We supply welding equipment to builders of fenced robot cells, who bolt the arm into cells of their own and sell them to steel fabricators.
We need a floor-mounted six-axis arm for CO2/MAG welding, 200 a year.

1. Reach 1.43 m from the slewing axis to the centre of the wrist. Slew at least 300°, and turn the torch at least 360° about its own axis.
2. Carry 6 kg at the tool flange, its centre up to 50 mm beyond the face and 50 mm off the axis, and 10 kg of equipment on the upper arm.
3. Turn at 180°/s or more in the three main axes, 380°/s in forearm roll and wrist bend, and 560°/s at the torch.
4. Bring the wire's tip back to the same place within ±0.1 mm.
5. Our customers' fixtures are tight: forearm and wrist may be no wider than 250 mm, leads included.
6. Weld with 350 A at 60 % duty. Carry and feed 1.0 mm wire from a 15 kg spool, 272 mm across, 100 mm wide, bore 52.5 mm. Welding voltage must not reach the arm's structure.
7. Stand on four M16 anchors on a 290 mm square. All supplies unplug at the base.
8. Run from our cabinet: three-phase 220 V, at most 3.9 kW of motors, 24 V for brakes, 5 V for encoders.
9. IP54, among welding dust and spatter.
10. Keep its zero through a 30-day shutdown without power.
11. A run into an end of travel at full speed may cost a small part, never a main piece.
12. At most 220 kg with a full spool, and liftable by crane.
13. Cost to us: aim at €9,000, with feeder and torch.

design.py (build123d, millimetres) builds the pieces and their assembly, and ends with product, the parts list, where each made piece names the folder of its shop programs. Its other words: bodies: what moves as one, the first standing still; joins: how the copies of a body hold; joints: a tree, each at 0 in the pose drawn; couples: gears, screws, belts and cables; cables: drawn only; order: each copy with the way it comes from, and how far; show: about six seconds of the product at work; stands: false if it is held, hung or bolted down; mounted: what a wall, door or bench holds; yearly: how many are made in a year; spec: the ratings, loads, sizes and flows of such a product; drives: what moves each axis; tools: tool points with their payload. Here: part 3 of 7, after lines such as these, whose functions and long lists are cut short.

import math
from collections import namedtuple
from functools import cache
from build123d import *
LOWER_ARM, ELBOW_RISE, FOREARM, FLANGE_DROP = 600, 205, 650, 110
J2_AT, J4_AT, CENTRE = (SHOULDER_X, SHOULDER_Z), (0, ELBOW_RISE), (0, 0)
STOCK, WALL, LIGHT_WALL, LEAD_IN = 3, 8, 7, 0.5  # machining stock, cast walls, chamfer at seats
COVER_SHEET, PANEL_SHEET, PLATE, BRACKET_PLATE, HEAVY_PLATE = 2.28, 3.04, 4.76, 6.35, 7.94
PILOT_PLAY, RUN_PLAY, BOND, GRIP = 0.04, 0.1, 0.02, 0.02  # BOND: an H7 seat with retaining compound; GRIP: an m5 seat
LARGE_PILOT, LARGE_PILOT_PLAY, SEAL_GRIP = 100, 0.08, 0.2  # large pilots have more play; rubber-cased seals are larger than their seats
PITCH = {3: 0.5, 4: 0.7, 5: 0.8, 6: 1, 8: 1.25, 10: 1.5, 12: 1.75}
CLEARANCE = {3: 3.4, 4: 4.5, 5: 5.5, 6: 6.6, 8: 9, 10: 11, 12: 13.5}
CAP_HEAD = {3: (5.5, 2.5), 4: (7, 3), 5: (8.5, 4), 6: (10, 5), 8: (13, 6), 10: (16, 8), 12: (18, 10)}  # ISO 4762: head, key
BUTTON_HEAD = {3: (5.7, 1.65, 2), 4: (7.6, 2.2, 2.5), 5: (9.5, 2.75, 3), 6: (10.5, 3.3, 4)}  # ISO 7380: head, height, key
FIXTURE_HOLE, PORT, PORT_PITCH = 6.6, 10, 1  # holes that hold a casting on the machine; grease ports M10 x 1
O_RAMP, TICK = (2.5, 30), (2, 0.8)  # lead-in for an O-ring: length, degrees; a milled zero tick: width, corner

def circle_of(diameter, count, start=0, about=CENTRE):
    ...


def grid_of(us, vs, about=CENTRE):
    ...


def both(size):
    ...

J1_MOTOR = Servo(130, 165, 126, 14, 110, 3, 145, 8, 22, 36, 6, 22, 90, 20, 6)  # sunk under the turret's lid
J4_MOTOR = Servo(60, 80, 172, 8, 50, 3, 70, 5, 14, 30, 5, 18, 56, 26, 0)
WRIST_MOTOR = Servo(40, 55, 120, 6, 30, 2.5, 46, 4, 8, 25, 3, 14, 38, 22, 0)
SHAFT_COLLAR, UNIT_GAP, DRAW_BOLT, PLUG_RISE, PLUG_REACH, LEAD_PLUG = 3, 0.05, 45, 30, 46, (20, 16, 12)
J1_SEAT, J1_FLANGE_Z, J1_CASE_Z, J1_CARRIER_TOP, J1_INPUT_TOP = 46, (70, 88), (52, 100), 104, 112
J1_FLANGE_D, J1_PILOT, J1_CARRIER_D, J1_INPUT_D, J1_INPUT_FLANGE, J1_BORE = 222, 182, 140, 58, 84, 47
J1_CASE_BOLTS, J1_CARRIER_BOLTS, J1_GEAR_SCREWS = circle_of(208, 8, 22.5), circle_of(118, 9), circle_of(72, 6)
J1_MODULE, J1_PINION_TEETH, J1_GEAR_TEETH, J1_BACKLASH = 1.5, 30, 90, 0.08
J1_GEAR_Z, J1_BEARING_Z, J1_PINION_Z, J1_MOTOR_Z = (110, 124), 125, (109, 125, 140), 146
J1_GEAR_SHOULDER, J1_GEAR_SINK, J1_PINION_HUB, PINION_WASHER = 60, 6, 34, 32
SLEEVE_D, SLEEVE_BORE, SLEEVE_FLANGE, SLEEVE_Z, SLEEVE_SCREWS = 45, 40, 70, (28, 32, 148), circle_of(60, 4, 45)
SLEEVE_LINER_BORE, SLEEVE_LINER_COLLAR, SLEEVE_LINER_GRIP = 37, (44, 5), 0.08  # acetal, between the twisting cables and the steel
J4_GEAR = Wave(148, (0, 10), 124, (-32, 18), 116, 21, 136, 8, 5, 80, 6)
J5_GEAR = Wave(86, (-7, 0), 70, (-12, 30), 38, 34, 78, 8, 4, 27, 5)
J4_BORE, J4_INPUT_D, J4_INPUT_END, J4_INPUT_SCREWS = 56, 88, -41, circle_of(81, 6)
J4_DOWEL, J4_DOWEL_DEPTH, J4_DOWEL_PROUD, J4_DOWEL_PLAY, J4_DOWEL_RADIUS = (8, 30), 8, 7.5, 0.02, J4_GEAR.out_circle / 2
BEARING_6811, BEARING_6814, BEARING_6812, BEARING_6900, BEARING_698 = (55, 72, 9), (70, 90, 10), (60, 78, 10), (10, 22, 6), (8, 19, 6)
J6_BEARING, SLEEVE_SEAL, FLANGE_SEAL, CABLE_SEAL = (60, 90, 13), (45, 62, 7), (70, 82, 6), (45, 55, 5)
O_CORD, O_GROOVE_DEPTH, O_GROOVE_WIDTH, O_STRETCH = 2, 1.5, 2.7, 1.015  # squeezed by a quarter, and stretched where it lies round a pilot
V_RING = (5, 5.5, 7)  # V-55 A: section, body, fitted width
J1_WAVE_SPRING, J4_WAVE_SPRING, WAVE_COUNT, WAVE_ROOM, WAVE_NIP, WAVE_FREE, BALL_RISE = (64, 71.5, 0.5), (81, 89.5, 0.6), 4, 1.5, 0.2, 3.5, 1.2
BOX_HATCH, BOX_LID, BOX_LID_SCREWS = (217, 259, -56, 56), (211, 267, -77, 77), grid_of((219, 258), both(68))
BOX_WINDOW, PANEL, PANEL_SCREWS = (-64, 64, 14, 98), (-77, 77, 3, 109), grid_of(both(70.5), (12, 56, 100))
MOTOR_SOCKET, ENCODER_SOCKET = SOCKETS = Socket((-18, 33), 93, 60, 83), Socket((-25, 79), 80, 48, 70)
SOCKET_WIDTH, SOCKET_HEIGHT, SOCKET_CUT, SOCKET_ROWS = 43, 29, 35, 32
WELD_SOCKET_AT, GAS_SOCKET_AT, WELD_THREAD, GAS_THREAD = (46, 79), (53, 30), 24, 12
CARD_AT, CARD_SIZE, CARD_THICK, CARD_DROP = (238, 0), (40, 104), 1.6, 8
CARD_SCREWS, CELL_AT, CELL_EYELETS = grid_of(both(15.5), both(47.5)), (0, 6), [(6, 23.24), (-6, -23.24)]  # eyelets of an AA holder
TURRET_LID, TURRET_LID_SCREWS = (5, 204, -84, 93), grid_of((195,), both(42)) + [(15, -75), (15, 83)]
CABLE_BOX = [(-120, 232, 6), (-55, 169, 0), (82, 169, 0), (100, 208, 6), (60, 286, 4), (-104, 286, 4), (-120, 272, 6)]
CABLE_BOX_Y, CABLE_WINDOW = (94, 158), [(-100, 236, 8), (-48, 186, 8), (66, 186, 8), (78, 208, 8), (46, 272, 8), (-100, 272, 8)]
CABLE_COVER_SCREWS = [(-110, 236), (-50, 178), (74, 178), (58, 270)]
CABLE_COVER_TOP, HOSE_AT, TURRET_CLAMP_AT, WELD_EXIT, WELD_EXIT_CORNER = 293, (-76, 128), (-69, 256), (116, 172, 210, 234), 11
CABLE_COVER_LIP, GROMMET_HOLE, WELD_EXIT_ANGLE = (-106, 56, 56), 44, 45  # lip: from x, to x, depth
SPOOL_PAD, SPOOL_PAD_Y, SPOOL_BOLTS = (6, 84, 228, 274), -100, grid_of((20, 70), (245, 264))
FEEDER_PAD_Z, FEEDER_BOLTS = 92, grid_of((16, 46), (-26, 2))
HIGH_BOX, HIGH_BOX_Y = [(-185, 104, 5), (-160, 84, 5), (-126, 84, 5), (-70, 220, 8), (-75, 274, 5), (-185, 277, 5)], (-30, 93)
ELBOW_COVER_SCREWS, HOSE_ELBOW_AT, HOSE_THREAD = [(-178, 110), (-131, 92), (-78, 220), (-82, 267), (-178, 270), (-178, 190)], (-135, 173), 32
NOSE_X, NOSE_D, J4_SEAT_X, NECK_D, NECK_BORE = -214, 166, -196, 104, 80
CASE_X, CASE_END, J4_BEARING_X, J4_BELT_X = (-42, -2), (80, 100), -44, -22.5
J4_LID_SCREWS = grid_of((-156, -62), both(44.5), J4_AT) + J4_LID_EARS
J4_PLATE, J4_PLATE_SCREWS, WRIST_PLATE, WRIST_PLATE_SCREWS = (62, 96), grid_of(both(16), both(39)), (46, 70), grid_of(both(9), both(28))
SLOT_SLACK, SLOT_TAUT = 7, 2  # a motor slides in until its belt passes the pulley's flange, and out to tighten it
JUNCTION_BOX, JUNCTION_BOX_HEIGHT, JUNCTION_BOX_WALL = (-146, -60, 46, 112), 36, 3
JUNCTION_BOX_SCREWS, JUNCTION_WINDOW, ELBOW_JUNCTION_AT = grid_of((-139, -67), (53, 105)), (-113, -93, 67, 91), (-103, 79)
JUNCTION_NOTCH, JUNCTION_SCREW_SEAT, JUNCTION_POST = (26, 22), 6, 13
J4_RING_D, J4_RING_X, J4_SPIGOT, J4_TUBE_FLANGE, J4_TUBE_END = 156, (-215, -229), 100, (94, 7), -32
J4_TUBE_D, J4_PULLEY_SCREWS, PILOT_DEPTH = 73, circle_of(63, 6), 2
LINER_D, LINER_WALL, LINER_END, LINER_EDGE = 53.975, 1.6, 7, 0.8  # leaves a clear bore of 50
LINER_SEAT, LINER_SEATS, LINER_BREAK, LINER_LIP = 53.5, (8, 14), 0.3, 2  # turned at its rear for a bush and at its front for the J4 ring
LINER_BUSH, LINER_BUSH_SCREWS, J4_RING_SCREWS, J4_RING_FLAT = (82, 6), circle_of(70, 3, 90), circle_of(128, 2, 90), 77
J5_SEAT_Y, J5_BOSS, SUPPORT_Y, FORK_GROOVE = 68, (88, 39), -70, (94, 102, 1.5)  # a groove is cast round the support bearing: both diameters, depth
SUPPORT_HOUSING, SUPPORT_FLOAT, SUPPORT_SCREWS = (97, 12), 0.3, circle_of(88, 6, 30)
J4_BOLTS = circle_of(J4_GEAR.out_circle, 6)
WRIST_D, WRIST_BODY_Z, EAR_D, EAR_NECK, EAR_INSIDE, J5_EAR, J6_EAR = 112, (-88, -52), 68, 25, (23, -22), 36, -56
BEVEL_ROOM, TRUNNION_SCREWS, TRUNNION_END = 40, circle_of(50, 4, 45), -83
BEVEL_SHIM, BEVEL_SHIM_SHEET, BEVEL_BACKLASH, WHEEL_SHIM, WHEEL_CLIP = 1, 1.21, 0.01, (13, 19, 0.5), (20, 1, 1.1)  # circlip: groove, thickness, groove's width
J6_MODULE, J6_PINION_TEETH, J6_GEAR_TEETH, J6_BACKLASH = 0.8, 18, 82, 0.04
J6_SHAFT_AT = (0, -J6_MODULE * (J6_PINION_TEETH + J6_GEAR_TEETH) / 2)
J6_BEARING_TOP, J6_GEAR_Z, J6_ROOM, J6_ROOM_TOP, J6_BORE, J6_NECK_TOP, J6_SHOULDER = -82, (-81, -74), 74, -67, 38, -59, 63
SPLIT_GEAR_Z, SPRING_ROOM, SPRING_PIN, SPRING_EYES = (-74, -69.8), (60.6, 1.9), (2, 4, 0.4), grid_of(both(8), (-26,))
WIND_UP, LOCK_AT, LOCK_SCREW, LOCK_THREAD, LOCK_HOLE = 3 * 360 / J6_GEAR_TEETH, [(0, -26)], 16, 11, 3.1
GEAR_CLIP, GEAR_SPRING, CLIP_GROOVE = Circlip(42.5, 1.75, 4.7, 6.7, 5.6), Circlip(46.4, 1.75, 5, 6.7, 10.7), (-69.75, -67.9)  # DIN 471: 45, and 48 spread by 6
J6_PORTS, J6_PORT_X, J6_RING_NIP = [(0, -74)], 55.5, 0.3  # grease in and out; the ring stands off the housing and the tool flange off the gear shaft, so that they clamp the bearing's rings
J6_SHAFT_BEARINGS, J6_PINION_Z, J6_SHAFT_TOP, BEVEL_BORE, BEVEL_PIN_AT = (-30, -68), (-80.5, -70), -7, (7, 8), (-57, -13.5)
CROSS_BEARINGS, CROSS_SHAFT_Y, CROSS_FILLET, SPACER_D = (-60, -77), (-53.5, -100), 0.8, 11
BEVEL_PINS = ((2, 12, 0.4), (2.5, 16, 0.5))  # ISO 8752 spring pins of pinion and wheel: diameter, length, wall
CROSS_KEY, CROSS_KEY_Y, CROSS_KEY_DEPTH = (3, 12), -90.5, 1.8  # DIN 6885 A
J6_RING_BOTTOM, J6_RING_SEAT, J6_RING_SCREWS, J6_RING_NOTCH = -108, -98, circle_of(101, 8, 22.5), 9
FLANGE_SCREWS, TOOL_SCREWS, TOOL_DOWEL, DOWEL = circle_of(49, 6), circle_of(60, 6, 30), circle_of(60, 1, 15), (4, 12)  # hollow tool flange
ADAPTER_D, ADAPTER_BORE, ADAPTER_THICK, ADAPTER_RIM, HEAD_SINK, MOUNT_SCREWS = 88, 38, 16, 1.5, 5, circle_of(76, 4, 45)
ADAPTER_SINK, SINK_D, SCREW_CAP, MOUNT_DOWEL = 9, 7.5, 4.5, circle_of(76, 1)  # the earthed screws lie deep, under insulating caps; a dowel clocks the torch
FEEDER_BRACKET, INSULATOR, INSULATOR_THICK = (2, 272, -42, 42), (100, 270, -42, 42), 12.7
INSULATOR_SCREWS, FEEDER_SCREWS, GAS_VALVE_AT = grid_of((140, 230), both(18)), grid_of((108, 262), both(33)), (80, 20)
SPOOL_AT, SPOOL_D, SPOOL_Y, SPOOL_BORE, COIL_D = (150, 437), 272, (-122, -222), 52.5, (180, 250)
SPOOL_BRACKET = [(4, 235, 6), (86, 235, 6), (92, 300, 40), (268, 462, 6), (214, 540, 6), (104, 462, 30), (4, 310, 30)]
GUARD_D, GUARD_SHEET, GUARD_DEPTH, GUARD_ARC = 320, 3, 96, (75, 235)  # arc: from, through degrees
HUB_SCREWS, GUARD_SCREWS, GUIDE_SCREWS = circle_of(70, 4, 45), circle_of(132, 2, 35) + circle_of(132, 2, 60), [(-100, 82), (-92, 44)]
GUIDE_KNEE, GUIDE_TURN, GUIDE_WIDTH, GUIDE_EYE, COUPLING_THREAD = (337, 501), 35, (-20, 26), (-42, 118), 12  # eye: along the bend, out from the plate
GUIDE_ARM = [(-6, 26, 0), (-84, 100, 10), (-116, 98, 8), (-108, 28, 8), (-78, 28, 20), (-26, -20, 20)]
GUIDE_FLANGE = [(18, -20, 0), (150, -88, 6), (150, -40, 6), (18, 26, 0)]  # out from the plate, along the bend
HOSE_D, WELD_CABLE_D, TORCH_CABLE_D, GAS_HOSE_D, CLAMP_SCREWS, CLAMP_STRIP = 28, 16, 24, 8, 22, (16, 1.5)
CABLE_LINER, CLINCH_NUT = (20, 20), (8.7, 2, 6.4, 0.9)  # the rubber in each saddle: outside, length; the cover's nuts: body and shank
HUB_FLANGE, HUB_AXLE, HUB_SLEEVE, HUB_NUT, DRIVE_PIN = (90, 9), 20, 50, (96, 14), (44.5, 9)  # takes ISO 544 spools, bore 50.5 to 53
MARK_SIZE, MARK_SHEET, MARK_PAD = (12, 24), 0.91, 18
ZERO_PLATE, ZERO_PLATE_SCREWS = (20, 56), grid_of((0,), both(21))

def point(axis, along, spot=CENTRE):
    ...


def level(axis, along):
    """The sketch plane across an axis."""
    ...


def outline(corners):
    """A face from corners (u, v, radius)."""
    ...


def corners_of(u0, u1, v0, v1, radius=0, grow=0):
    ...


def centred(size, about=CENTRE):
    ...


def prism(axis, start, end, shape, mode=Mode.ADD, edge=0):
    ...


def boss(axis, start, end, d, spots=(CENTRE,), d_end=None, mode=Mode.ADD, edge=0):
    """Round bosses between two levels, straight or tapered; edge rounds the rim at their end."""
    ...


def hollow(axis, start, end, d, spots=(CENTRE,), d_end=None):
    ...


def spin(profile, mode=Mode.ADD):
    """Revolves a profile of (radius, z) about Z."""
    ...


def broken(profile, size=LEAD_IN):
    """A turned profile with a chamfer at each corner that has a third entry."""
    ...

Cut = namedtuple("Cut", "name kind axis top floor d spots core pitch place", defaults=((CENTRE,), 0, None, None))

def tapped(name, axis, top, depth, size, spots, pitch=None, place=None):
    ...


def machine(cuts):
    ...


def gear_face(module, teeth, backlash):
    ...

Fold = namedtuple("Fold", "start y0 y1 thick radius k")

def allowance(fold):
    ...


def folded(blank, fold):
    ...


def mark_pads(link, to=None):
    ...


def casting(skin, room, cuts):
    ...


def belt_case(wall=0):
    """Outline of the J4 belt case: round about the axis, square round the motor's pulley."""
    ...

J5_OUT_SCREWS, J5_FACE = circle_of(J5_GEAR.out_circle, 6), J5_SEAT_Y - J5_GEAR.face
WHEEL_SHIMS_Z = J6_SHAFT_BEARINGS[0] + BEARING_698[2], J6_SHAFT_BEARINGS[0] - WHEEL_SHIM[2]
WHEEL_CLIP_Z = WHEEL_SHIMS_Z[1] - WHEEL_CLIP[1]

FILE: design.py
WRIST_CUTS = [
    Cut("bottom face", "bore", "Z", WRIST_BODY_Z[0] - STOCK, WRIST_BODY_Z[0], WRIST_D + 6, core=CABLE_SEAL[0] + 3),
    Cut("hole for the pinion shaft", "drill", "Z", WRIST_BODY_Z[0], -BEVEL_ROOM / 2 + 6, 16, [J6_SHAFT_AT]),
    Cut("pilot of the J6 bearing", "seat", "Z", WRIST_BODY_Z[0], J6_BEARING_TOP, J6_BEARING[1], core=CABLE_SEAL[0] + 3),
    Cut("gear chamber", "bore", "Z", J6_BEARING_TOP, J6_ROOM_TOP, J6_ROOM, core=CABLE_SEAL[0] + 3),
    Cut("bearings of the pinion shaft", "seat", "Z", WRIST_BODY_Z[0], WHEEL_SHIMS_Z[0] + WHEEL_SHIM[2], BEARING_698[1] + BOND, [J6_SHAFT_AT], 16),
    Cut("groove for the circlip", "groove", "Z", WHEEL_CLIP_Z, WHEEL_CLIP_Z + WHEEL_CLIP[2], WHEEL_CLIP[0], [J6_SHAFT_AT], BEARING_698[1]),
    Cut("cable seal", "seat", "Z", J6_ROOM_TOP, J6_ROOM_TOP + CABLE_SEAL[2], CABLE_SEAL[1], core=CABLE_SEAL[0] + 3),
    tapped("bearing ring screws", "Z", WRIST_BODY_Z[0], 13, 4, J6_RING_SCREWS),
    *[cut for side in both(1) for cut in (
        tapped("J6 grease port", "X", side * WRIST_D / 2, -side * 9, PORT, J6_PORTS, PORT_PITCH),
        Cut("J6 grease way", "drill", "X", side * WRIST_D / 2, side * (J6_ROOM / 2 - 1), 5, J6_PORTS))],
    Cut("face of the J6 ear", "bore", "Y", J6_EAR - STOCK, J6_EAR, EAR_D + 6, core=BEVEL_ROOM - 6),
    Cut("bevel chamber", "seat", "Y", J6_EAR, EAR_INSIDE[1] + 1, BEVEL_ROOM, core=BEVEL_ROOM - 6),
    tapped("trunnion screws", "Y", J6_EAR, 10, 4, TRUNNION_SCREWS),
    Cut("face of the J5 ear", "bore", "Y", J5_EAR + STOCK, J5_EAR, EAR_D + 4),
    Cut("pilot of the J5 output", "seat", "Y", J5_EAR, J5_FACE, J5_GEAR.output),
    Cut("J5 output screws", "drill", "Y", J5_FACE, EAR_INSIDE[0] - 1, CLEARANCE[5], J5_OUT_SCREWS)]


@cache
def wrist_skin():
    bottom, top = WRIST_BODY_Z
    with BuildPart() as wrist:
        boss("Z", bottom - STOCK, top, WRIST_D, edge=6)
        for inner, outer in zip(EAR_INSIDE, (J5_EAR, J6_EAR - STOCK)):  # two ears with the torch cable between them
            with BuildPart():
                prism("Y", inner, outer, [(-EAR_NECK, 0), (EAR_NECK, 0), (EAR_NECK + 8, top - 10), (-EAR_NECK - 8, top - 10)])
                boss("Z", bottom, 0, WRIST_D - 1, mode=Mode.INTERSECT)
            boss("Y", outer + STOCK * (outer > 0), inner, EAR_D, edge=3)
        mark_pads("wrist")
    return wrist.part


@cache
def wrist_room():
    with BuildPart() as room:
        boss("Z", WRIST_BODY_Z[0] - 25, WRIST_BODY_Z[1] - 6, CABLE_SEAL[0] + 3)
        boss("Z", WRIST_BODY_Z[1] - 6, WRIST_BODY_Z[1] + 2, CABLE_SEAL[0] + 3, d_end=-2 * EAR_INSIDE[1] - 1)
        boss("Y", J6_EAR - 25, EAR_INSIDE[1] + 6, BEVEL_ROOM - 6)
    return room.part


@cache
def make_wrist_housing():
    return casting(wrist_skin(), wrist_room(), WRIST_CUTS)


# ================================================================ turned pieces
def turned(profile, cuts=(), teeth=None):
    """teeth: module, count, from, to, backlash."""
    with BuildPart() as piece:
        spin(broken(profile))
        if teeth:
            module, count, start, end, backlash = teeth
            with BuildPart(mode=Mode.SUBTRACT):
                boss("Z", start, end, module * (count + 4))
                prism("Z", start, end, gear_face(module, count, backlash), Mode.SUBTRACT)
        machine(cuts)
    return piece.part


def fit(d):
    """Radius of a spigot that slides into a bore of that size."""
    return (d - (PILOT_PLAY if d < LARGE_PILOT else LARGE_PILOT_PLAY)) / 2


def tip(module, teeth):
    return module * (teeth + 2) / 2


def cross_hole(name, shaft, pin, z):
    return Cut(name, "drill", "X", shaft / 2, -shaft / 2 - 1, pin[0], [(0, z)])


SLEEVE_PROFILE = [(SLEEVE_BORE / 2, SLEEVE_Z[0], 7), (SLEEVE_FLANGE / 2, SLEEVE_Z[0], 1), (SLEEVE_FLANGE / 2, SLEEVE_Z[1], 1), (fit(SLEEVE_D), SLEEVE_Z[1]), (fit(SLEEVE_D), SLEEVE_Z[2], 2), (SLEEVE_BORE / 2, SLEEVE_Z[2], 2)]
SLEEVE_CUTS = [Cut("screws", "drill", "Z", SLEEVE_Z[0], SLEEVE_Z[1] + 1, CLEARANCE[5], SLEEVE_SCREWS)]


def make_cable_sleeve():
    return turned(SLEEVE_PROFILE, SLEEVE_CUTS)


SLEEVE_LINER_SEAT, SLEEVE_LINER_TOP = (SLEEVE_BORE + SLEEVE_LINER_GRIP) / 2, SLEEVE_Z[2] + SLEEVE_LINER_COLLAR[1]
SLEEVE_LINER_PROFILE = [(SLEEVE_LINER_BORE / 2, SLEEVE_Z[0], 1.6), (SLEEVE_LINER_SEAT, SLEEVE_Z[0], 0.8), (SLEEVE_LINER_SEAT, SLEEVE_Z[2]), (SLEEVE_LINER_COLLAR[0] / 2, SLEEVE_Z[2]),
                        (SLEEVE_LINER_COLLAR[0] / 2, SLEEVE_LINER_TOP, 0.8), (SLEEVE_LINER_BORE / 2, SLEEVE_LINER_TOP, 2.5)]


def make_sleeve_liner():
    """Its collar covers the sleeve's lip, and both mouths are flared."""
    return turned(SLEEVE_LINER_PROFILE)


CENTRE_GEAR_TEETH, CENTRE_GEAR_TOP = (J1_MODULE, J1_GEAR_TEETH, *J1_GEAR_Z, J1_BACKLASH), J1_BEARING_Z + BEARING_6811[2]
CENTRE_GEAR_SEAT = BEARING_6811[0] + GRIP
CENTRE_GEAR_PROFILE = [
    (J1_BORE / 2, J1_INPUT_TOP, 1), (J1_INPUT_FLANGE / 2, J1_INPUT_TOP), (J1_INPUT_FLANGE / 2, J1_GEAR_Z[0], 1), (tip(J1_MODULE, J1_GEAR_TEETH), J1_GEAR_Z[0], 2), (tip(J1_MODULE, J1_GEAR_TEETH), J1_GEAR_Z[1], 2),
    (J1_GEAR_SHOULDER / 2, J1_GEAR_Z[1]), (J1_GEAR_SHOULDER / 2, J1_BEARING_Z), (CENTRE_GEAR_SEAT / 2, J1_BEARING_Z), (CENTRE_GEAR_SEAT / 2, CENTRE_GEAR_TOP, 1), (J1_BORE / 2, CENTRE_GEAR_TOP, 1)]
CENTRE_GEAR_CUTS = [Cut("screws", "drill", "Z", J1_GEAR_Z[1], J1_INPUT_TOP - 1, CLEARANCE[5], J1_GEAR_SCREWS), Cut("screw heads", "sink", "Z", J1_GEAR_Z[1], J1_GEAR_Z[1] - J1_GEAR_SINK, 9.5, J1_GEAR_SCREWS)]


def make_centre_gear():
    return turned(CENTRE_GEAR_PROFILE, CENTRE_GEAR_CUTS, CENTRE_GEAR_TEETH)


def key_top(shaft, key):
    """How far a DIN 6885 key stands from the axis."""
    return shaft / 2 + 0.4 * key


J1_PINION_CUT, J1_KEYWAY = (J1_MODULE, J1_PINION_TEETH, *J1_PINION_Z[:2], J1_BACKLASH), key_top(J1_MOTOR.shaft, J1_MOTOR.key) + 0.4
J1_PINION_PROFILE = [(J1_MOTOR.shaft / 2, J1_PINION_Z[0], 1), (tip(J1_MODULE, J1_PINION_TEETH), J1_PINION_Z[0], 2), (tip(J1_MODULE, J1_PINION_TEETH), J1_PINION_Z[1], 2),
                     (J1_PINION_HUB / 2, J1_PINION_Z[1]), (J1_PINION_HUB / 2, J1_PINION_Z[2], 1), (J1_MOTOR.shaft / 2, J1_PINION_Z[2], 1)]

def make_j1_pinion():
    with BuildPart() as pinion:
        add(turned(J1_PINION_PROFILE, teeth=J1_PINION_CUT))
        prism("Z", J1_PINION_Z[0], J1_PINION_Z[2], corners_of(0, J1_KEYWAY, *both(J1_MOTOR.key / 2)), Mode.SUBTRACT)
    return pinion.part


J4_RING_THICK, LINER_BORE = J4_RING_X[0] - J4_RING_X[1], LINER_D - 2 * LINER_WALL
LINER_STOP, LINER_LIP_BORE = J4_RING_THICK + 3 - LINER_LIP, 51
J4_RING_PROFILE = [((LINER_SEAT + BOND) / 2, PILOT_DEPTH, 1), (J4_GEAR.output / 2, PILOT_DEPTH), (J4_GEAR.output / 2, 0, 1), (J4_RING_D / 2, 0, 2), (J4_RING_D / 2, J4_RING_THICK, 3), (fit(J4_SPIGOT), J4_RING_THICK),
                   (fit(J4_SPIGOT), J4_RING_THICK + 3, 1), (LINER_LIP_BORE / 2, J4_RING_THICK + 3, 2), (LINER_LIP_BORE / 2, LINER_STOP), ((LINER_SEAT + BOND) / 2, LINER_STOP)]
J4_RING_CUTS = [Cut("flat for the zero block", "pad", "X", J4_RING_D / 2, J4_RING_FLAT, (-24, 24, -10, J4_RING_THICK + 10, 7)),
                Cut("screw heads", "sink", "Z", 0, HEAD_SINK, SINK_D, J4_RING_SCREWS), Cut("screws", "drill", "Z", HEAD_SINK, J4_RING_THICK + 1, CLEARANCE[4], J4_RING_SCREWS),
                Cut("bolts", "drill", "Z", PILOT_DEPTH, J4_RING_THICK + 4, CLEARANCE[6], J4_BOLTS), Cut("dowel", "ream", "Z", PILOT_DEPTH, J4_RING_THICK + 4, J4_DOWEL[0] - GRIP, [(0, J4_DOWEL_RADIUS)])]


def make_j4_ring():
    return turned(J4_RING_PROFILE, J4_RING_CUTS)


J4_INPUT_X = J4_SEAT_X - J4_INPUT_END
J4_TUBE_SEAT = J4_INPUT_X + J4_TUBE_FLANGE[1]
J4_TUBE_PROFILE = [
    (J4_BORE / 2, J4_INPUT_X, 1), (J4_INPUT_D / 2, J4_INPUT_X), (J4_INPUT_D / 2, J4_INPUT_X - PILOT_DEPTH, 1), (J4_TUBE_FLANGE[0] / 2, J4_INPUT_X - PILOT_DEPTH, 1), (J4_TUBE_FLANGE[0] / 2, J4_TUBE_SEAT, 1),
    (J4_TUBE_D / 2, J4_TUBE_SEAT), (J4_TUBE_D / 2, J4_BEARING_X), ((BEARING_6814[0] + GRIP) / 2, J4_BEARING_X), ((BEARING_6814[0] + GRIP) / 2, J4_TUBE_END, 1), (J4_BORE / 2, J4_TUBE_END, 1)]
J4_TUBE_CUTS = [Cut("flange screws", "drill", "Z", J4_INPUT_X, J4_TUBE_SEAT + 1, CLEARANCE[4], J4_INPUT_SCREWS), tapped("pulley screws", "Z", J4_TUBE_END, -10, 3, J4_PULLEY_SCREWS)]


def make_j4_drive_tube():
    return turned(J4_TUBE_PROFILE, J4_TUBE_CUTS)


LINER_LENGTH = LINER_END - J4_RING_X[0] + LINER_STOP
LINER_STEPS = LINER_SEATS[0], LINER_LENGTH - LINER_SEATS[1]


def make_j4_liner():
    """Keeps the cables off the drive tube; its mouths are chamfered so that they don't chafe."""
    edge, seat, tube, (rear, front) = LINER_EDGE / LEAD_IN, LINER_SEAT / 2, LINER_D / 2, LINER_STEPS
    return turned([(LINER_BORE / 2, 0, edge), (seat, 0, LINER_BREAK / LEAD_IN), (seat, rear), (tube, rear), (tube, front), (seat, front), (seat, LINER_LENGTH, LINER_BREAK / LEAD_IN), (LINER_BORE / 2, LINER_LENGTH, edge)])


LINER_BUSH_PROFILE = [(LINER_SEAT / 2 + RUN_PLAY, 0, 1), (LINER_BUSH[0] / 2, 0, 1), (LINER_BUSH[0] / 2, LINER_BUSH[1], 2), (LINER_SEAT / 2 + RUN_PLAY, LINER_BUSH[1], 1)]
LINER_BUSH_CUTS = [Cut("screws", "drill", "Z", LINER_BUSH[1], -1, CLEARANCE[3], LINER_BUSH_SCREWS)]


def make_liner_bush():
    """Carries the liner's rear end, which turns only as fast as the forearm."""
    return turned(LINER_BUSH_PROFILE, LINER_BUSH_CUTS)


# Trunnion, support housing and cross shaft are drawn with z = -y of the wrist
CROSS_SEATS = (-CROSS_BEARINGS[0] + BEARING_6900[2], -CROSS_BEARINGS[1])
TRUNNION_SEAT, TRUNNION_BORE = (BEARING_6812[0] - BOND) / 2, (BEARING_6900[1] + BOND) / 2
TRUNNION_SHOULDERS = BEARING_6812[0] / 2 + 2.5, BEARING_6900[1] / 2 - 1.5
TRUNNION_FACE, SUPPORT_Z = BEVEL_SHIM - J6_EAR, SUPPORT_FLOAT - SUPPORT_Y
TRUNNION_PROFILE = [
    (TRUNNION_BORE, -J6_EAR - PILOT_DEPTH, 1), (fit(BEVEL_ROOM), -J6_EAR - PILOT_DEPTH, 1), (fit(BEVEL_ROOM), TRUNNION_FACE), (TRUNNION_SHOULDERS[0], TRUNNION_FACE, 1), (TRUNNION_SHOULDERS[0], SUPPORT_Z, 1),
    (TRUNNION_SEAT, SUPPORT_Z), (TRUNNION_SEAT, -TRUNNION_END, 2), (TRUNNION_BORE, -TRUNNION_END, 1),
    (TRUNNION_BORE, CROSS_SEATS[1]), (TRUNNION_SHOULDERS[1], CROSS_SEATS[1]), (TRUNNION_SHOULDERS[1], CROSS_SEATS[0]), (TRUNNION_BORE, CROSS_SEATS[0])]
TRUNNION_CUTS = [Cut("screws", "drill", "Z", -TRUNNION_END, -J6_EAR - 1, CLEARANCE[4], TRUNNION_SCREWS)]


def make_trunnion():
    return turned(TRUNNION_PROFILE, TRUNNION_CUTS)


SUPPORT_END, SUPPORT_FLOOR, SUPPORT_BORE = SUPPORT_HOUSING[1] - SUPPORT_Y, SUPPORT_Z + BEARING_6812[2] + SUPPORT_FLOAT, (BEARING_6812[1] + BOND) / 2
SUPPORT_PROFILE = [(SUPPORT_BORE, -SUPPORT_Y, 1), (SUPPORT_HOUSING[0] / 2, -SUPPORT_Y, 1), (SUPPORT_HOUSING[0] / 2, SUPPORT_END, 1), (SUPPORT_BORE - 2.5, SUPPORT_END, 0.6), (SUPPORT_BORE - 2.5, SUPPORT_FLOOR), (SUPPORT_BORE, SUPPORT_FLOOR)]
SUPPORT_CUTS = [Cut("screws", "drill", "Z", SUPPORT_END, -SUPPORT_Y - 1, CLEARANCE[4], SUPPORT_SCREWS)]


def make_support_housing():
    return turned(SUPPORT_PROFILE, SUPPORT_CUTS)


CROSS_JOURNAL, CROSS_SEAT = BEVEL_BORE[0] - BOND, BEARING_6900[0] - BOND
CROSS_SHAFT_PROFILE = [(0, -CROSS_SHAFT_Y[0]), (CROSS_JOURNAL / 2, -CROSS_SHAFT_Y[0], 1), (CROSS_JOURNAL / 2, -CROSS_BEARINGS[0]), (CROSS_SEAT / 2, -CROSS_BEARINGS[0], 1), (CROSS_SEAT / 2, -CROSS_SHAFT_Y[1], 1), (0, -CROSS_SHAFT_Y[1])]
CROSS_SHAFT_CUTS, CROSS_KEY_FLOOR = [cross_hole("pin of the bevel pinion", BEVEL_BORE[0], BEVEL_PINS[0], -BEVEL_PIN_AT[0])], BEARING_6900[0] / 2 - CROSS_KEY_DEPTH


def key_outline():
    with BuildSketch() as key:
        with Locations((0, -CROSS_KEY_Y)):
            SlotOverall(CROSS_KEY[1], CROSS_KEY[0], rotation=90)
    return key.sketch


def make_cross_shaft():
    with BuildPart() as shaft:
        spin(broken(CROSS_SHAFT_PROFILE))
        fillet(shaft.edges().filter_by(GeomType.CIRCLE).filter_by_position(Axis.Z, *[-CROSS_BEARINGS[0]] * 2).sort_by(SortBy.RADIUS)[0], CROSS_FILLET)
        machine(CROSS_SHAFT_CUTS)
        prism("X", CROSS_KEY_FLOOR, BEARING_6900[0], key_outline(), Mode.SUBTRACT)
    return shaft.part


J6_PINION_CUT = (J6_MODULE, J6_PINION_TEETH, *J6_PINION_Z, J6_BACKLASH)
PINION_SHAFT_PROFILE = [(0, J6_PINION_Z[0]), (tip(J6_MODULE, J6_PINION_TEETH), J6_PINION_Z[0], 1), (tip(J6_MODULE, J6_PINION_TEETH), J6_PINION_Z[1], 1), (SPACER_D / 2, J6_PINION_Z[1]), (SPACER_D / 2, J6_SHAFT_BEARINGS[1]),
                        (BEARING_698[0] / 2, J6_SHAFT_BEARINGS[1]), (BEARING_698[0] / 2, J6_SHAFT_TOP, 1), (0, J6_SHAFT_TOP)]
PINION_SHAFT_CUTS = [cross_hole("pin of the bevel wheel", BEARING_698[0], BEVEL_PINS[1], BEVEL_PIN_AT[1])]


def make_j6_pinion_shaft():
    return turned(PINION_SHAFT_PROFILE, PINION_SHAFT_CUTS, J6_PINION_CUT)


SPACER_Z, SPACER_BORE = (J6_SHAFT_BEARINGS[1] + BEARING_698[2], J6_SHAFT_BEARINGS[0]), 8.2
SPACER_PROFILE = [(SPACER_BORE / 2, SPACER_Z[0]), (SPACER_D / 2, SPACER_Z[0], 0.6), (SPACER_D / 2, SPACER_Z[1], 0.6), (SPACER_BORE / 2, SPACER_Z[1])]


def make_bearing_spacer():
    return turned(SPACER_PROFILE)


J6_BEARING_Z, J6_GEAR_CUT = J6_BEARING_TOP - J6_BEARING[2], (J6_MODULE, J6_GEAR_TEETH, *J6_GEAR_Z, J6_BACKLASH)
J6_SHAFT_END = J6_BEARING_Z + PILOT_DEPTH + J6_RING_NIP
GEAR_SHAFT_PROFILE = [
    (J6_BORE / 2, J6_SHAFT_END, 1), (J6_BEARING[0] / 2, J6_SHAFT_END, 1), (J6_BEARING[0] / 2, J6_BEARING_TOP), (J6_SHOULDER / 2, J6_BEARING_TOP), (J6_SHOULDER / 2, J6_GEAR_Z[0]),
    (tip(J6_MODULE, J6_GEAR_TEETH), J6_GEAR_Z[0], 1), (tip(J6_MODULE, J6_GEAR_TEETH), J6_GEAR_Z[1], 1), (CABLE_SEAL[0] / 2, J6_GEAR_Z[1]), (CABLE_SEAL[0] / 2, J6_NECK_TOP, 2), (J6_BORE / 2, J6_NECK_TOP, 3)]
SPRING_Z = SPLIT_GEAR_Z[0] + SPRING_ROOM[1]
GEAR_SHAFT_CUTS = [tapped("flange screws", "Z", J6_SHAFT_END, 10, 4, FLANGE_SCREWS), Cut("pin of the spring", "drill", "Z", J6_GEAR_Z[1], J6_GEAR_Z[1] - 3, SPRING_PIN[0], SPRING_EYES[:1]),
                   Cut("way of the lock screw", "drill", "Z", J6_GEAR_Z[1], J6_SHAFT_END + LOCK_THREAD, CLEARANCE[3], LOCK_AT), tapped("lock screw", "Z", J6_SHAFT_END, LOCK_THREAD + 1, 3, LOCK_AT)]


def make_j6_gear_shaft():
    with BuildPart() as shaft:
        add(turned(GEAR_SHAFT_PROFILE, GEAR_SHAFT_CUTS, J6_GEAR_CUT))
        spin(corners_of(GEAR_CLIP.seat / 2, CABLE_SEAL[0], *CLIP_GROOVE), Mode.SUBTRACT)
    return shaft.part


SPLIT_GEAR_CUT, SPLIT_GEAR_BORE = (J6_MODULE, J6_GEAR_TEETH, *SPLIT_GEAR_Z, J6_BACKLASH), CABLE_SEAL[0] + BOND
SPLIT_GEAR_PROFILE = [(SPLIT_GEAR_BORE / 2, SPRING_Z, 0.6), (SPRING_ROOM[0] / 2, SPRING_Z), (SPRING_ROOM[0] / 2, SPLIT_GEAR_Z[0]), (tip(J6_MODULE, J6_GEAR_TEETH), SPLIT_GEAR_Z[0], 0.6),
                      (tip(J6_MODULE, J6_GEAR_TEETH), SPLIT_GEAR_Z[1], 0.6), (SPLIT_GEAR_BORE / 2, SPLIT_GEAR_Z[1], 0.6)]
SPLIT_GEAR_CUTS = [Cut("pin of the spring", "drill", "Z", SPLIT_GEAR_Z[1], SPRING_Z - 1, SPRING_PIN[0], SPRING_EYES[1:]), Cut("hole for the lock screw", "drill", "Z", SPLIT_GEAR_Z[1], SPRING_Z - 1, LOCK_HOLE, LOCK_AT)]


def make_j6_split_gear():
    return turned(SPLIT_GEAR_PROFILE, SPLIT_GEAR_CUTS, SPLIT_GEAR_CUT)


def tick(top, depth, inner, outer):
    """J6's zero, on the front."""
    return Cut("zero tick", "pad", "Z", top, top + depth, (-outer, -inner, *both(TICK[0] / 2), TICK[1]))


J6_SEAL_TOP, J6_RING_BORE, J6_RING_TOP = J6_RING_BOTTOM + FLANGE_SEAL[2], J6_BEARING[1] + BOND, WRIST_BODY_Z[0] - J6_RING_NIP
J6_RING_PROFILE = [(FLANGE_SEAL[1] / 2, J6_RING_BOTTOM, 1), (WRIST_D / 2, J6_RING_BOTTOM, 4), (WRIST_D / 2, J6_RING_TOP, 1), (J6_RING_BORE / 2, J6_RING_TOP, 1), (J6_RING_BORE / 2, J6_BEARING_Z),
                   (FLANGE_SEAL[1] / 2 - 2, J6_BEARING_Z), (FLANGE_SEAL[1] / 2 - 2, J6_SEAL_TOP), (FLANGE_SEAL[1] / 2, J6_SEAL_TOP)]
J6_RING_CUTS = [Cut("screws", "drill", "Z", J6_RING_SEAT, J6_RING_TOP + 1, CLEARANCE[4], J6_RING_SCREWS), tick(J6_RING_BOTTOM, 0.5, ADAPTER_D / 2, WRIST_D / 2 + 1)]


def make_j6_bearing_ring():
    with BuildPart() as ring:
        spin(broken(J6_RING_PROFILE))
        with BuildSketch(level("Z", J6_RING_SEAT)):  # a notch for each screw's head
            for x, y in J6_RING_SCREWS:
                SlotCenterPoint((1.2 * x, 1.2 * y), (x, y), J6_RING_NOTCH)
        extrude(amount=J6_RING_BOTTOM - J6_RING_SEAT, mode=Mode.SUBTRACT)
        machine(J6_RING_CUTS)
    return ring.part


TOOL_FLANGE_PROFILE = [(J6_BORE / 2, -FLANGE_DROP, 1), (fit(FLANGE_SEAL[0]), -FLANGE_DROP, 1), (fit(FLANGE_SEAL[0]), J6_BEARING_Z, 2), (fit(J6_BEARING[0]), J6_BEARING_Z),
                       (fit(J6_BEARING[0]), J6_BEARING_Z + PILOT_DEPTH, 1), (J6_BORE / 2, J6_BEARING_Z + PILOT_DEPTH, 1)]
TOOL_FLANGE_CUTS = [
    Cut("flange screws", "drill", "Z", -FLANGE_DROP, J6_SHAFT_END + 1, CLEARANCE[4], FLANGE_SCREWS), Cut("screw heads", "sink", "Z", -FLANGE_DROP, HEAD_SINK - FLANGE_DROP, SINK_D, FLANGE_SCREWS),
    tapped("tool screws", "Z", -FLANGE_DROP, 10.5, 4, TOOL_SCREWS), Cut("dowel", "ream", "Z", -FLANGE_DROP, DOWEL[1] / 2 + 1 - FLANGE_DROP, DOWEL[0], TOOL_DOWEL)]


def make_tool_flange():
    return turned(TOOL_FLANGE_PROFILE, TOOL_FLANGE_CUTS)


ADAPTER_PROFILE = [(ADAPTER_BORE / 2, -ADAPTER_THICK, 1), (ADAPTER_D / 2, -ADAPTER_THICK, 2), (ADAPTER_D / 2, ADAPTER_RIM, 2), (FLANGE_SEAL[0] / 2, ADAPTER_RIM, 1), (FLANGE_SEAL[0] / 2, 0), (ADAPTER_BORE / 2, 0, 1)]
ADAPTER_CUTS = [
    Cut("tool screws", "drill", "Z", -ADAPTER_THICK, 1, CLEARANCE[4], TOOL_SCREWS), Cut("screw heads", "sink", "Z", -ADAPTER_THICK, ADAPTER_SINK - ADAPTER_THICK, SINK_D, TOOL_SCREWS),
    tapped("mount screws", "Z", -ADAPTER_THICK, 10, 4, MOUNT_SCREWS), Cut("dowel of the torch", "ream", "Z", -ADAPTER_THICK, DOWEL[1] / 2 + 1 - ADAPTER_THICK, DOWEL[0], MOUNT_DOWEL),
    Cut("dowel of the flange", "ream", "Z", 0, -DOWEL[1] / 2 - 1, DOWEL[0], TOOL_DOWEL), tick(ADAPTER_RIM, -3.5, ADAPTER_D / 2 - 1.5, ADAPTER_D / 2 + 2)]


def make_torch_adapter():
    """Insulates the torch from the arm."""
    return turned(ADAPTER_PROFILE, ADAPTER_CUTS)


# ================================================================ flat and bent pieces
def blank(shape, holes=(), windows=()):
    """holes: (diameter, spots); windows: outlines."""
    with BuildSketch() as flat:
        add(outline(shape) if isinstance(shape, list) else shape)
        for d, spots in holes:
            with Locations(*spots):
                Circle(d / 2, mode=Mode.SUBTRACT)
        for window in windows:
            add(outline(window), mode=Mode.SUBTRACT)
    return flat.sketch


def disc(d):
    return Face(Wire.make_circle(d / 2))


def plate(flat, thick, cuts=()):
    with BuildPart() as piece:
        extrude(flat, thick, dir=(0, 0, 1))
        machine(cuts)
    return piece.part


def through(name, thick, size, spots):
    return tapped(name, "Z", thick, -thick - 2 * PITCH[size], size, spots)


def about(spots, centre):
    return [(centre[0] + u, centre[1] + v) for u, v in spots]


def socket_screws(socket):
    return grid_of(both(socket.screws / 2), both(SOCKET_ROWS / 2))


SOCKET_BOLTS = [spot for socket in SOCKETS for spot in about(socket_screws(socket), socket.at)]
CONNECTOR_PLATE_CUTS = [through("socket screws", PLATE, 4, SOCKET_BOLTS)]


def connector_plate_blank():
    holes = [(CLEARANCE[5], PANEL_SCREWS), (WELD_THREAD + 0.4, [WELD_SOCKET_AT]), (GAS_THREAD + 0.4, [GAS_SOCKET_AT])]
    return blank(corners_of(*PANEL, 4), holes, [corners_of(*centred((socket.cut, SOCKET_CUT), socket.at), 2) for socket in SOCKETS])


def make_connector_plate():
    return plate(connector_plate_blank(), PLATE, CONNECTOR_PLATE_CUTS)


BOX_LID_CUTS = [through("battery card", PANEL_SHEET, 3, about(CARD_SCREWS, CARD_AT))]


def box_lid_blank():
    return blank(corners_of(*BOX_LID, 4), [(CLEARANCE[5], BOX_LID_SCREWS)])


def make_box_lid():
    return plate(box_lid_blank(), PANEL_SHEET, BOX_LID_CUTS)


def turret_lid_blank():
    return blank(corners_of(*TURRET_LID, 11), [(CLEARANCE[5], TURRET_LID_SCREWS)])


def make_turret_lid():
    return plate(turret_lid_blank(), PANEL_SHEET)


def pinion_washer_blank():
    return blank(disc(PINION_WASHER), [(CLEARANCE[J1_MOTOR.end_thread], [CENTRE])])


def make_pinion_washer():
    return plate(pinion_washer_blank(), PANEL_SHEET)


def bevel_shim_blank():
    return blank(disc(2 * TRUNNION_SHOULDERS[0] - 1), [(BEVEL_ROOM + 0.2, [CENTRE]), (CLEARANCE[4], TRUNNION_SCREWS)])


def make_bevel_shim():
    return plate(bevel_shim_blank(), BEVEL_SHIM)


def upright_sheet(spots):
    """Spots (x, z) of the turret on the cable cover's blank, whose x points up."""
    return [(z, -x, *rest) for x, z, *rest in spots]


COVER_FOLD = Fold(CABLE_COVER_TOP - 2 * COVER_SHEET, -CABLE_COVER_LIP[1], -CABLE_COVER_LIP[0], COVER_SHEET, COVER_SHEET, 0.38)
TURRET_CLAMP_SCREWS = grid_of(both(CLAMP_SCREWS), (0,), TURRET_CLAMP_AT)


def cable_cover_blank():
    lip, (left, right, depth) = COVER_FOLD.start + allowance(COVER_FOLD) - COVER_FOLD.radius, CABLE_COVER_LIP
    neck, hole, half = COVER_FOLD.start - 2, lip + CABLE_BOX_Y[1] - HOSE_AT[1], GROMMET_HOLE / 2
    slot = [(HOSE_AT[0] + half, lip + depth, 3), (HOSE_AT[0] + half, hole - half, half - 0.5), (HOSE_AT[0] - half, hole - half, half - 0.5), (HOSE_AT[0] - half, lip + depth, 3)]
    corners = [*CABLE_BOX[:4], (right + 4, neck, 0), (right, neck, 0), (right, lip + depth, 6), *slot, (left, lip + depth, 3), (left, neck, 0), (left - 2, neck, 0), CABLE_BOX[-1]]
    return blank(upright_sheet(corners), [(CLEARANCE[5], upright_sheet(CABLE_COVER_SCREWS)), (CLINCH_NUT[2], upright_sheet(TURRET_CLAMP_SCREWS))])


def make_cable_cover():
    with BuildPart() as cover:
        folded(cable_cover_blank(), COVER_FOLD)
    return cover.part


def elbow_cover_blank():
    return blank(HIGH_BOX, [(CLEARANCE[4], ELBOW_COVER_SCREWS), (HOSE_THREAD + 0.4, [HOSE_ELBOW_AT])])


def make_elbow_cover():
    return plate(elbow_cover_blank(), COVER_SHEET)


J4_BELT_LID_CUTS = [through("screws of the liner's bush", COVER_SHEET, 3, about(LINER_BUSH_SCREWS, J4_AT))]


def j4_belt_lid_blank():
    return blank(belt_case(), [(CLEARANCE[4], J4_LID_SCREWS), (J4_BORE, [J4_AT])])


def make_j4_belt_lid():
    return plate(j4_belt_lid_blank(), COVER_SHEET, J4_BELT_LID_CUTS)


def motor_plate_blank(size, motor, screws, screw, away):
    """The slots let the motor slide to take its belt and to tighten it; away: the side, along x, that looks away from the driven pulley."""
    slots = [corners_of(*centred((CLEARANCE[screw] + SLOT_SLACK + SLOT_TAUT, CLEARANCE[screw]), (x + away * (SLOT_SLACK - SLOT_TAUT) / 2, y)), screw / 2) for x, y in screws]
    return blank(corners_of(*centred(size), 7), [(motor.pilot + 0.3, [CENTRE])], slots)


J4_MOTOR_PLATE_CUTS = [through("motor screws", BRACKET_PLATE, J4_MOTOR.screw, circle_of(J4_MOTOR.circle, 4, 45))]
WRIST_MOTOR_PLATE_CUTS = [through("motor screws", PLATE, WRIST_MOTOR.screw, circle_of(WRIST_MOTOR.circle, 4, 45))]


def j4_motor_plate_blank():
    return motor_plate_blank(J4_PLATE, J4_MOTOR, J4_PLATE_SCREWS, 5, -1)


def make_j4_motor_plate():
    return plate(j4_motor_plate_blank(), BRACKET_PLATE, J4_MOTOR_PLATE_CUTS)


def wrist_motor_plate_blank():
    return motor_plate_blank(WRIST_PLATE, WRIST_MOTOR, WRIST_PLATE_SCREWS, 4, 1)


@cache
def make_wrist_motor_plate():
    return plate(wrist_motor_plate_blank(), PLATE, WRIST_MOTOR_PLATE_CUTS)


VALVE_SCREWS = grid_of(both(9), (0,))


def feeder_bracket_blank():
    return blank(corners_of(*FEEDER_BRACKET, 8), [(CLEARANCE[8], FEEDER_BOLTS), (CLEARANCE[5], INSULATOR_SCREWS), (CLEARANCE[6], about(VALVE_SCREWS, GAS_VALVE_AT))])


def make_feeder_bracket():
    return plate(feeder_bracket_blank(), BRACKET_PLATE)


INSULATOR_CUTS = [through("bracket and feeder screws", INSULATOR_THICK, 5, INSULATOR_SCREWS + FEEDER_SCREWS)]


def insulator_blank():
    return blank(corners_of(*INSULATOR, 6))


def make_feeder_insulator():
    return plate(insulator_blank(), INSULATOR_THICK, INSULATOR_CUTS)


GUIDE_FLAT = Pos(*GUIDE_KNEE) * Rot(0, 0, GUIDE_TURN)
GUIDE_BOLTS = [tuple((GUIDE_FLAT * Pos(*spot)).position)[:2] for spot in GUIDE_SCREWS]
SPOOL_BRACKET_CUTS = [through("guide arm screws", HEAVY_PLATE, 6, GUIDE_BOLTS), through("guard screws", HEAVY_PLATE, 5, about(GUARD_SCREWS, SPOOL_AT))]


def spool_bracket_blank():
    return blank(SPOOL_BRACKET, [(CLEARANCE[8], SPOOL_BOLTS), (CLEARANCE[6], about(HUB_SCREWS, SPOOL_AT))])


def make_spool_bracket():
    return plate(spool_bracket_blank(), HEAVY_PLATE, SPOOL_BRACKET_CUTS)


GUIDE_FOLD = Fold(0, *GUIDE_WIDTH, BRACKET_PLATE, 8, 0.43)
GUIDE_FACE = GUIDE_FOLD.radius + BRACKET_PLATE


def guide_arm_blank():
    root = allowance(GUIDE_FOLD) - GUIDE_FACE
    return blank(GUIDE_ARM + [(root + out, *rest) for out, *rest in GUIDE_FLANGE], [(CLEARANCE[6], GUIDE_SCREWS), (COUPLING_THREAD + 0.4, [(root + GUIDE_EYE[1], GUIDE_EYE[0])])])


def make_guide_arm():
    with BuildPart() as arm:
        folded(guide_arm_blank(), GUIDE_FOLD)
    return arm.part


def guard_disc_blank():
    """The spool's hub seats on the steel bracket, through the hole in the middle."""
    return blank(disc(GUARD_D), [(HUB_FLANGE[0] + 2, [CENTRE]), (CLEARANCE[6], GUARD_SCREWS)])


def make_guard_disc():
    return plate(guard_disc_blank(), GUARD_SHEET)


def make_guard_band():
    with BuildPart() as band:
        revolve(Plane.XZ * outline(corners_of(GUARD_D / 2 - GUARD_SHEET, GUARD_D / 2, 0, GUARD_DEPTH)), Axis.Z, GUARD_ARC[1])
    return band.part


MARK_TICK = (MARK_SIZE[0] - 2, 0.3)


def zero_mark_blank():
    return blank(corners_of(*centred(MARK_SIZE), 1.5))


def ticked(flat, thick):
    with BuildPart() as mark:
        extrude(flat, thick)
        prism("Z", thick - MARK_TICK[1], thick, corners_of(*centred(MARK_TICK)), Mode.SUBTRACT)
    return mark.part


@cache
def make_zero_mark():
    return ticked(zero_mark_blank(), MARK_SHEET)


def make_zero_block():
    return ticked(zero_mark_blank(), HEAVY_PLATE)


def zero_plate_blank():
    return blank(corners_of(*centred(ZERO_PLATE), 1.5), [(CLEARANCE[4], ZERO_PLATE_SCREWS)])


def make_zero_plate():
    return ticked(zero_plate_blank(), MARK_SHEET)


def card_blank():
    return blank(corners_of(*centred(CARD_SIZE), 3), [(3.2, CARD_SCREWS), (2.64, about(CELL_EYELETS, CELL_AT))])


def make_battery_card():
    """Keeps the six absolute encoders counting while the cabinet is off."""
    return plate(card_blank(), CARD_THICK)

def make_junction_cover():
    (x0, x1, z0, z1), (x, z), wall, (wide, high) = JUNCTION_BOX, ELBOW_JUNCTION_AT, JUNCTION_BOX_WALL, JUNCTION_NOTCH
    with BuildPart() as cover:
        prism("Z", 0, JUNCTION_BOX_HEIGHT, corners_of(*JUNCTION_BOX, 7), edge=wall)
        with BuildPart(mode=Mode.SUBTRACT):
            prism("Z", 0, JUNCTION_BOX_HEIGHT - wall, corners_of(*JUNCTION_BOX, 4, -wall))
            hollow("Z", 0, JUNCTION_BOX_HEIGHT, JUNCTION_POST, JUNCTION_BOX_SCREWS)
        prism("Y", z0, z1, corners_of(x - wide / 2, x + wide / 2, -5, high, 4), Mode.SUBTRACT)  # three notches for the seals of the leads
        prism("X", x, x1, corners_of(z - wide / 2, z + wide / 2, -5, high, 4), Mode.SUBTRACT)
        hollow("Z", 0, JUNCTION_SCREW_SEAT, CLEARANCE[4], JUNCTION_BOX_SCREWS)
        hollow("Z", JUNCTION_SCREW_SEAT, JUNCTION_BOX_HEIGHT, 8, JUNCTION_BOX_SCREWS)
    return cover.part


# ================================================================ bought: standard parts
def hexagon(flats):
    return [(*spot, 0) for spot in circle_of(flats / math.cos(math.pi / 6), 6)]


def thread(male, d, start, end, spots=(CENTRE,), pitch=None, axis="Z"):
    return [{"male": male, "d": d, "pitch": pitch or PITCH[d], "from": point(axis, start, spot), "to": point(axis, end, spot)} for spot in spots]


def threads_of(cuts):
    return [t for cut in cuts if cut.kind == "tap" for t in thread(False, cut.d, cut.top, cut.floor, cut.spots, cut.pitch, cut.axis)]


@cache
def make_screw(kind, d, length):
    with BuildPart() as screw:
        shank = [(0, -length), (0.4 * d, -length), (d / 2, 0.1 * d - length), (d / 2, 0)]
        if kind == "Screw":
            (head, key), high = CAP_HEAD[d], d
            spin(shank + [(head / 2, 0), (head / 2, 0.9 * d), (head / 2 - 0.1 * d, d), (0, d)])
        elif kind == "Button screw":
            head, high, key = BUTTON_HEAD[d]
            spin(shank + [(head / 2, 0), (head / 2, 0.15 * high), (0.42 * head, 0.6 * high), (0.22 * head, high), (0, high)])
        else:
            high, key = 0, d / 2
            spin(shank + [(0, 0)])
        prism("Z", high, high - 0.5 * d, hexagon(key), Mode.SUBTRACT)
    return screw.part


@cache
def make_ring(bore, outside, width):
    return turned([(bore / 2, 0), (outside / 2, 0), (outside / 2, width), (bore / 2, width)])


def race(bearing):
    return bearing[0] + 0.32 * (bearing[1] - bearing[0])


def raceway(bearing, gap, rim):
    """A ring from the row of balls to its rim; the row is one ridge."""
    r, wide = race(bearing) / 2 + gap, bearing[2]
    return turned([(rim / 2, 0), (r, 0), (r, 0.3 * wide - gap), (r + BALL_RISE, 0.4 * wide - gap), (r + BALL_RISE, 0.6 * wide + gap), (r, 0.7 * wide + gap), (r, wide), (rim / 2, wide)])


def make_inner_ring(bearing, balls=False):
    return raceway(bearing, 0, bearing[0]) if balls else make_ring(bearing[0], race(bearing), bearing[2])


def make_outer_ring(bearing, balls=False):
    """balls: only they hold it against its wave spring."""
    return raceway(bearing, UNIT_GAP, bearing[1]) if balls else make_ring(race(bearing) + 2 * UNIT_GAP, *bearing[1:])


def make_shaft_seal(seal):
    """The open side, z = width, faces the grease."""
    r, rim, w = seal[0] / 2, (seal[1] + SEAL_GRIP) / 2, seal[2]
    return turned([(r + 0.22 * w, 0), (rim - 0.4, 0), (rim, 0.1 * w), (rim, w), (rim - 0.2 * w, w), (rim - 0.2 * w, 0.28 * w), (r + 0.36 * w, 0.28 * w), (r + 0.36 * w, 0.95 * w), (r + 0.2 * w, 0.95 * w), (r - 0.2, 0.72 * w)])


def make_v_ring():
    """Stretched over the J4 liner; its lip runs on the belt lid, at z = 0."""
    (section, body, width), r = V_RING, LINER_D / 2 - 0.5
    return turned([(r, -width), (r + section, -width), (r + section, body - width - 2), (r + 1.5, body - width - 1.5), (r + section + 0.5, -0.6), (r + section, 0.2), (r, body - width)])


@cache
def make_o_ring(bore):
    with BuildPart() as ring:
        Torus((bore + O_CORD) / 2, O_CORD / 2)
    return ring.part


def on_pilot(pilot):
    """Bore of the O-ring in a pilot's groove."""
    return pilot - 2 * O_GROOVE_DEPTH


def face_groove(bore, z, into):
    """From the inside outward."""
    inner, outer = [(bore + O_CORD + side) / 2 for side in both(O_GROOVE_WIDTH)]
    return [(inner, z), (inner, z + into * O_GROOVE_DEPTH), (outer, z + into * O_GROOVE_DEPTH), (outer, z)]


def o_groove(pilot, z):
    r, root, half = fit(pilot), pilot / 2 - O_GROOVE_DEPTH, O_GROOVE_WIDTH / 2
    return [(r, z - half), (root, z - half), (root, z + half), (r, z + half)]


@cache
def make_grease_plug():
    with BuildPart() as plug:  # DIN 906: it seals by its thread's taper of 1 : 16, which is drawn straight
        spin(broken([(0, -8), (PORT / 2, -8, 1.2), (PORT / 2, 0, 1.2), (0, 0)]))
        prism("Z", 0, -4, hexagon(5), Mode.SUBTRACT)
    return plug.part


@cache
def make_dowel(d, length):
    return turned([(0, 0), (d / 2, 0, d / 5), (d / 2, length, d / 5), (0, length)])
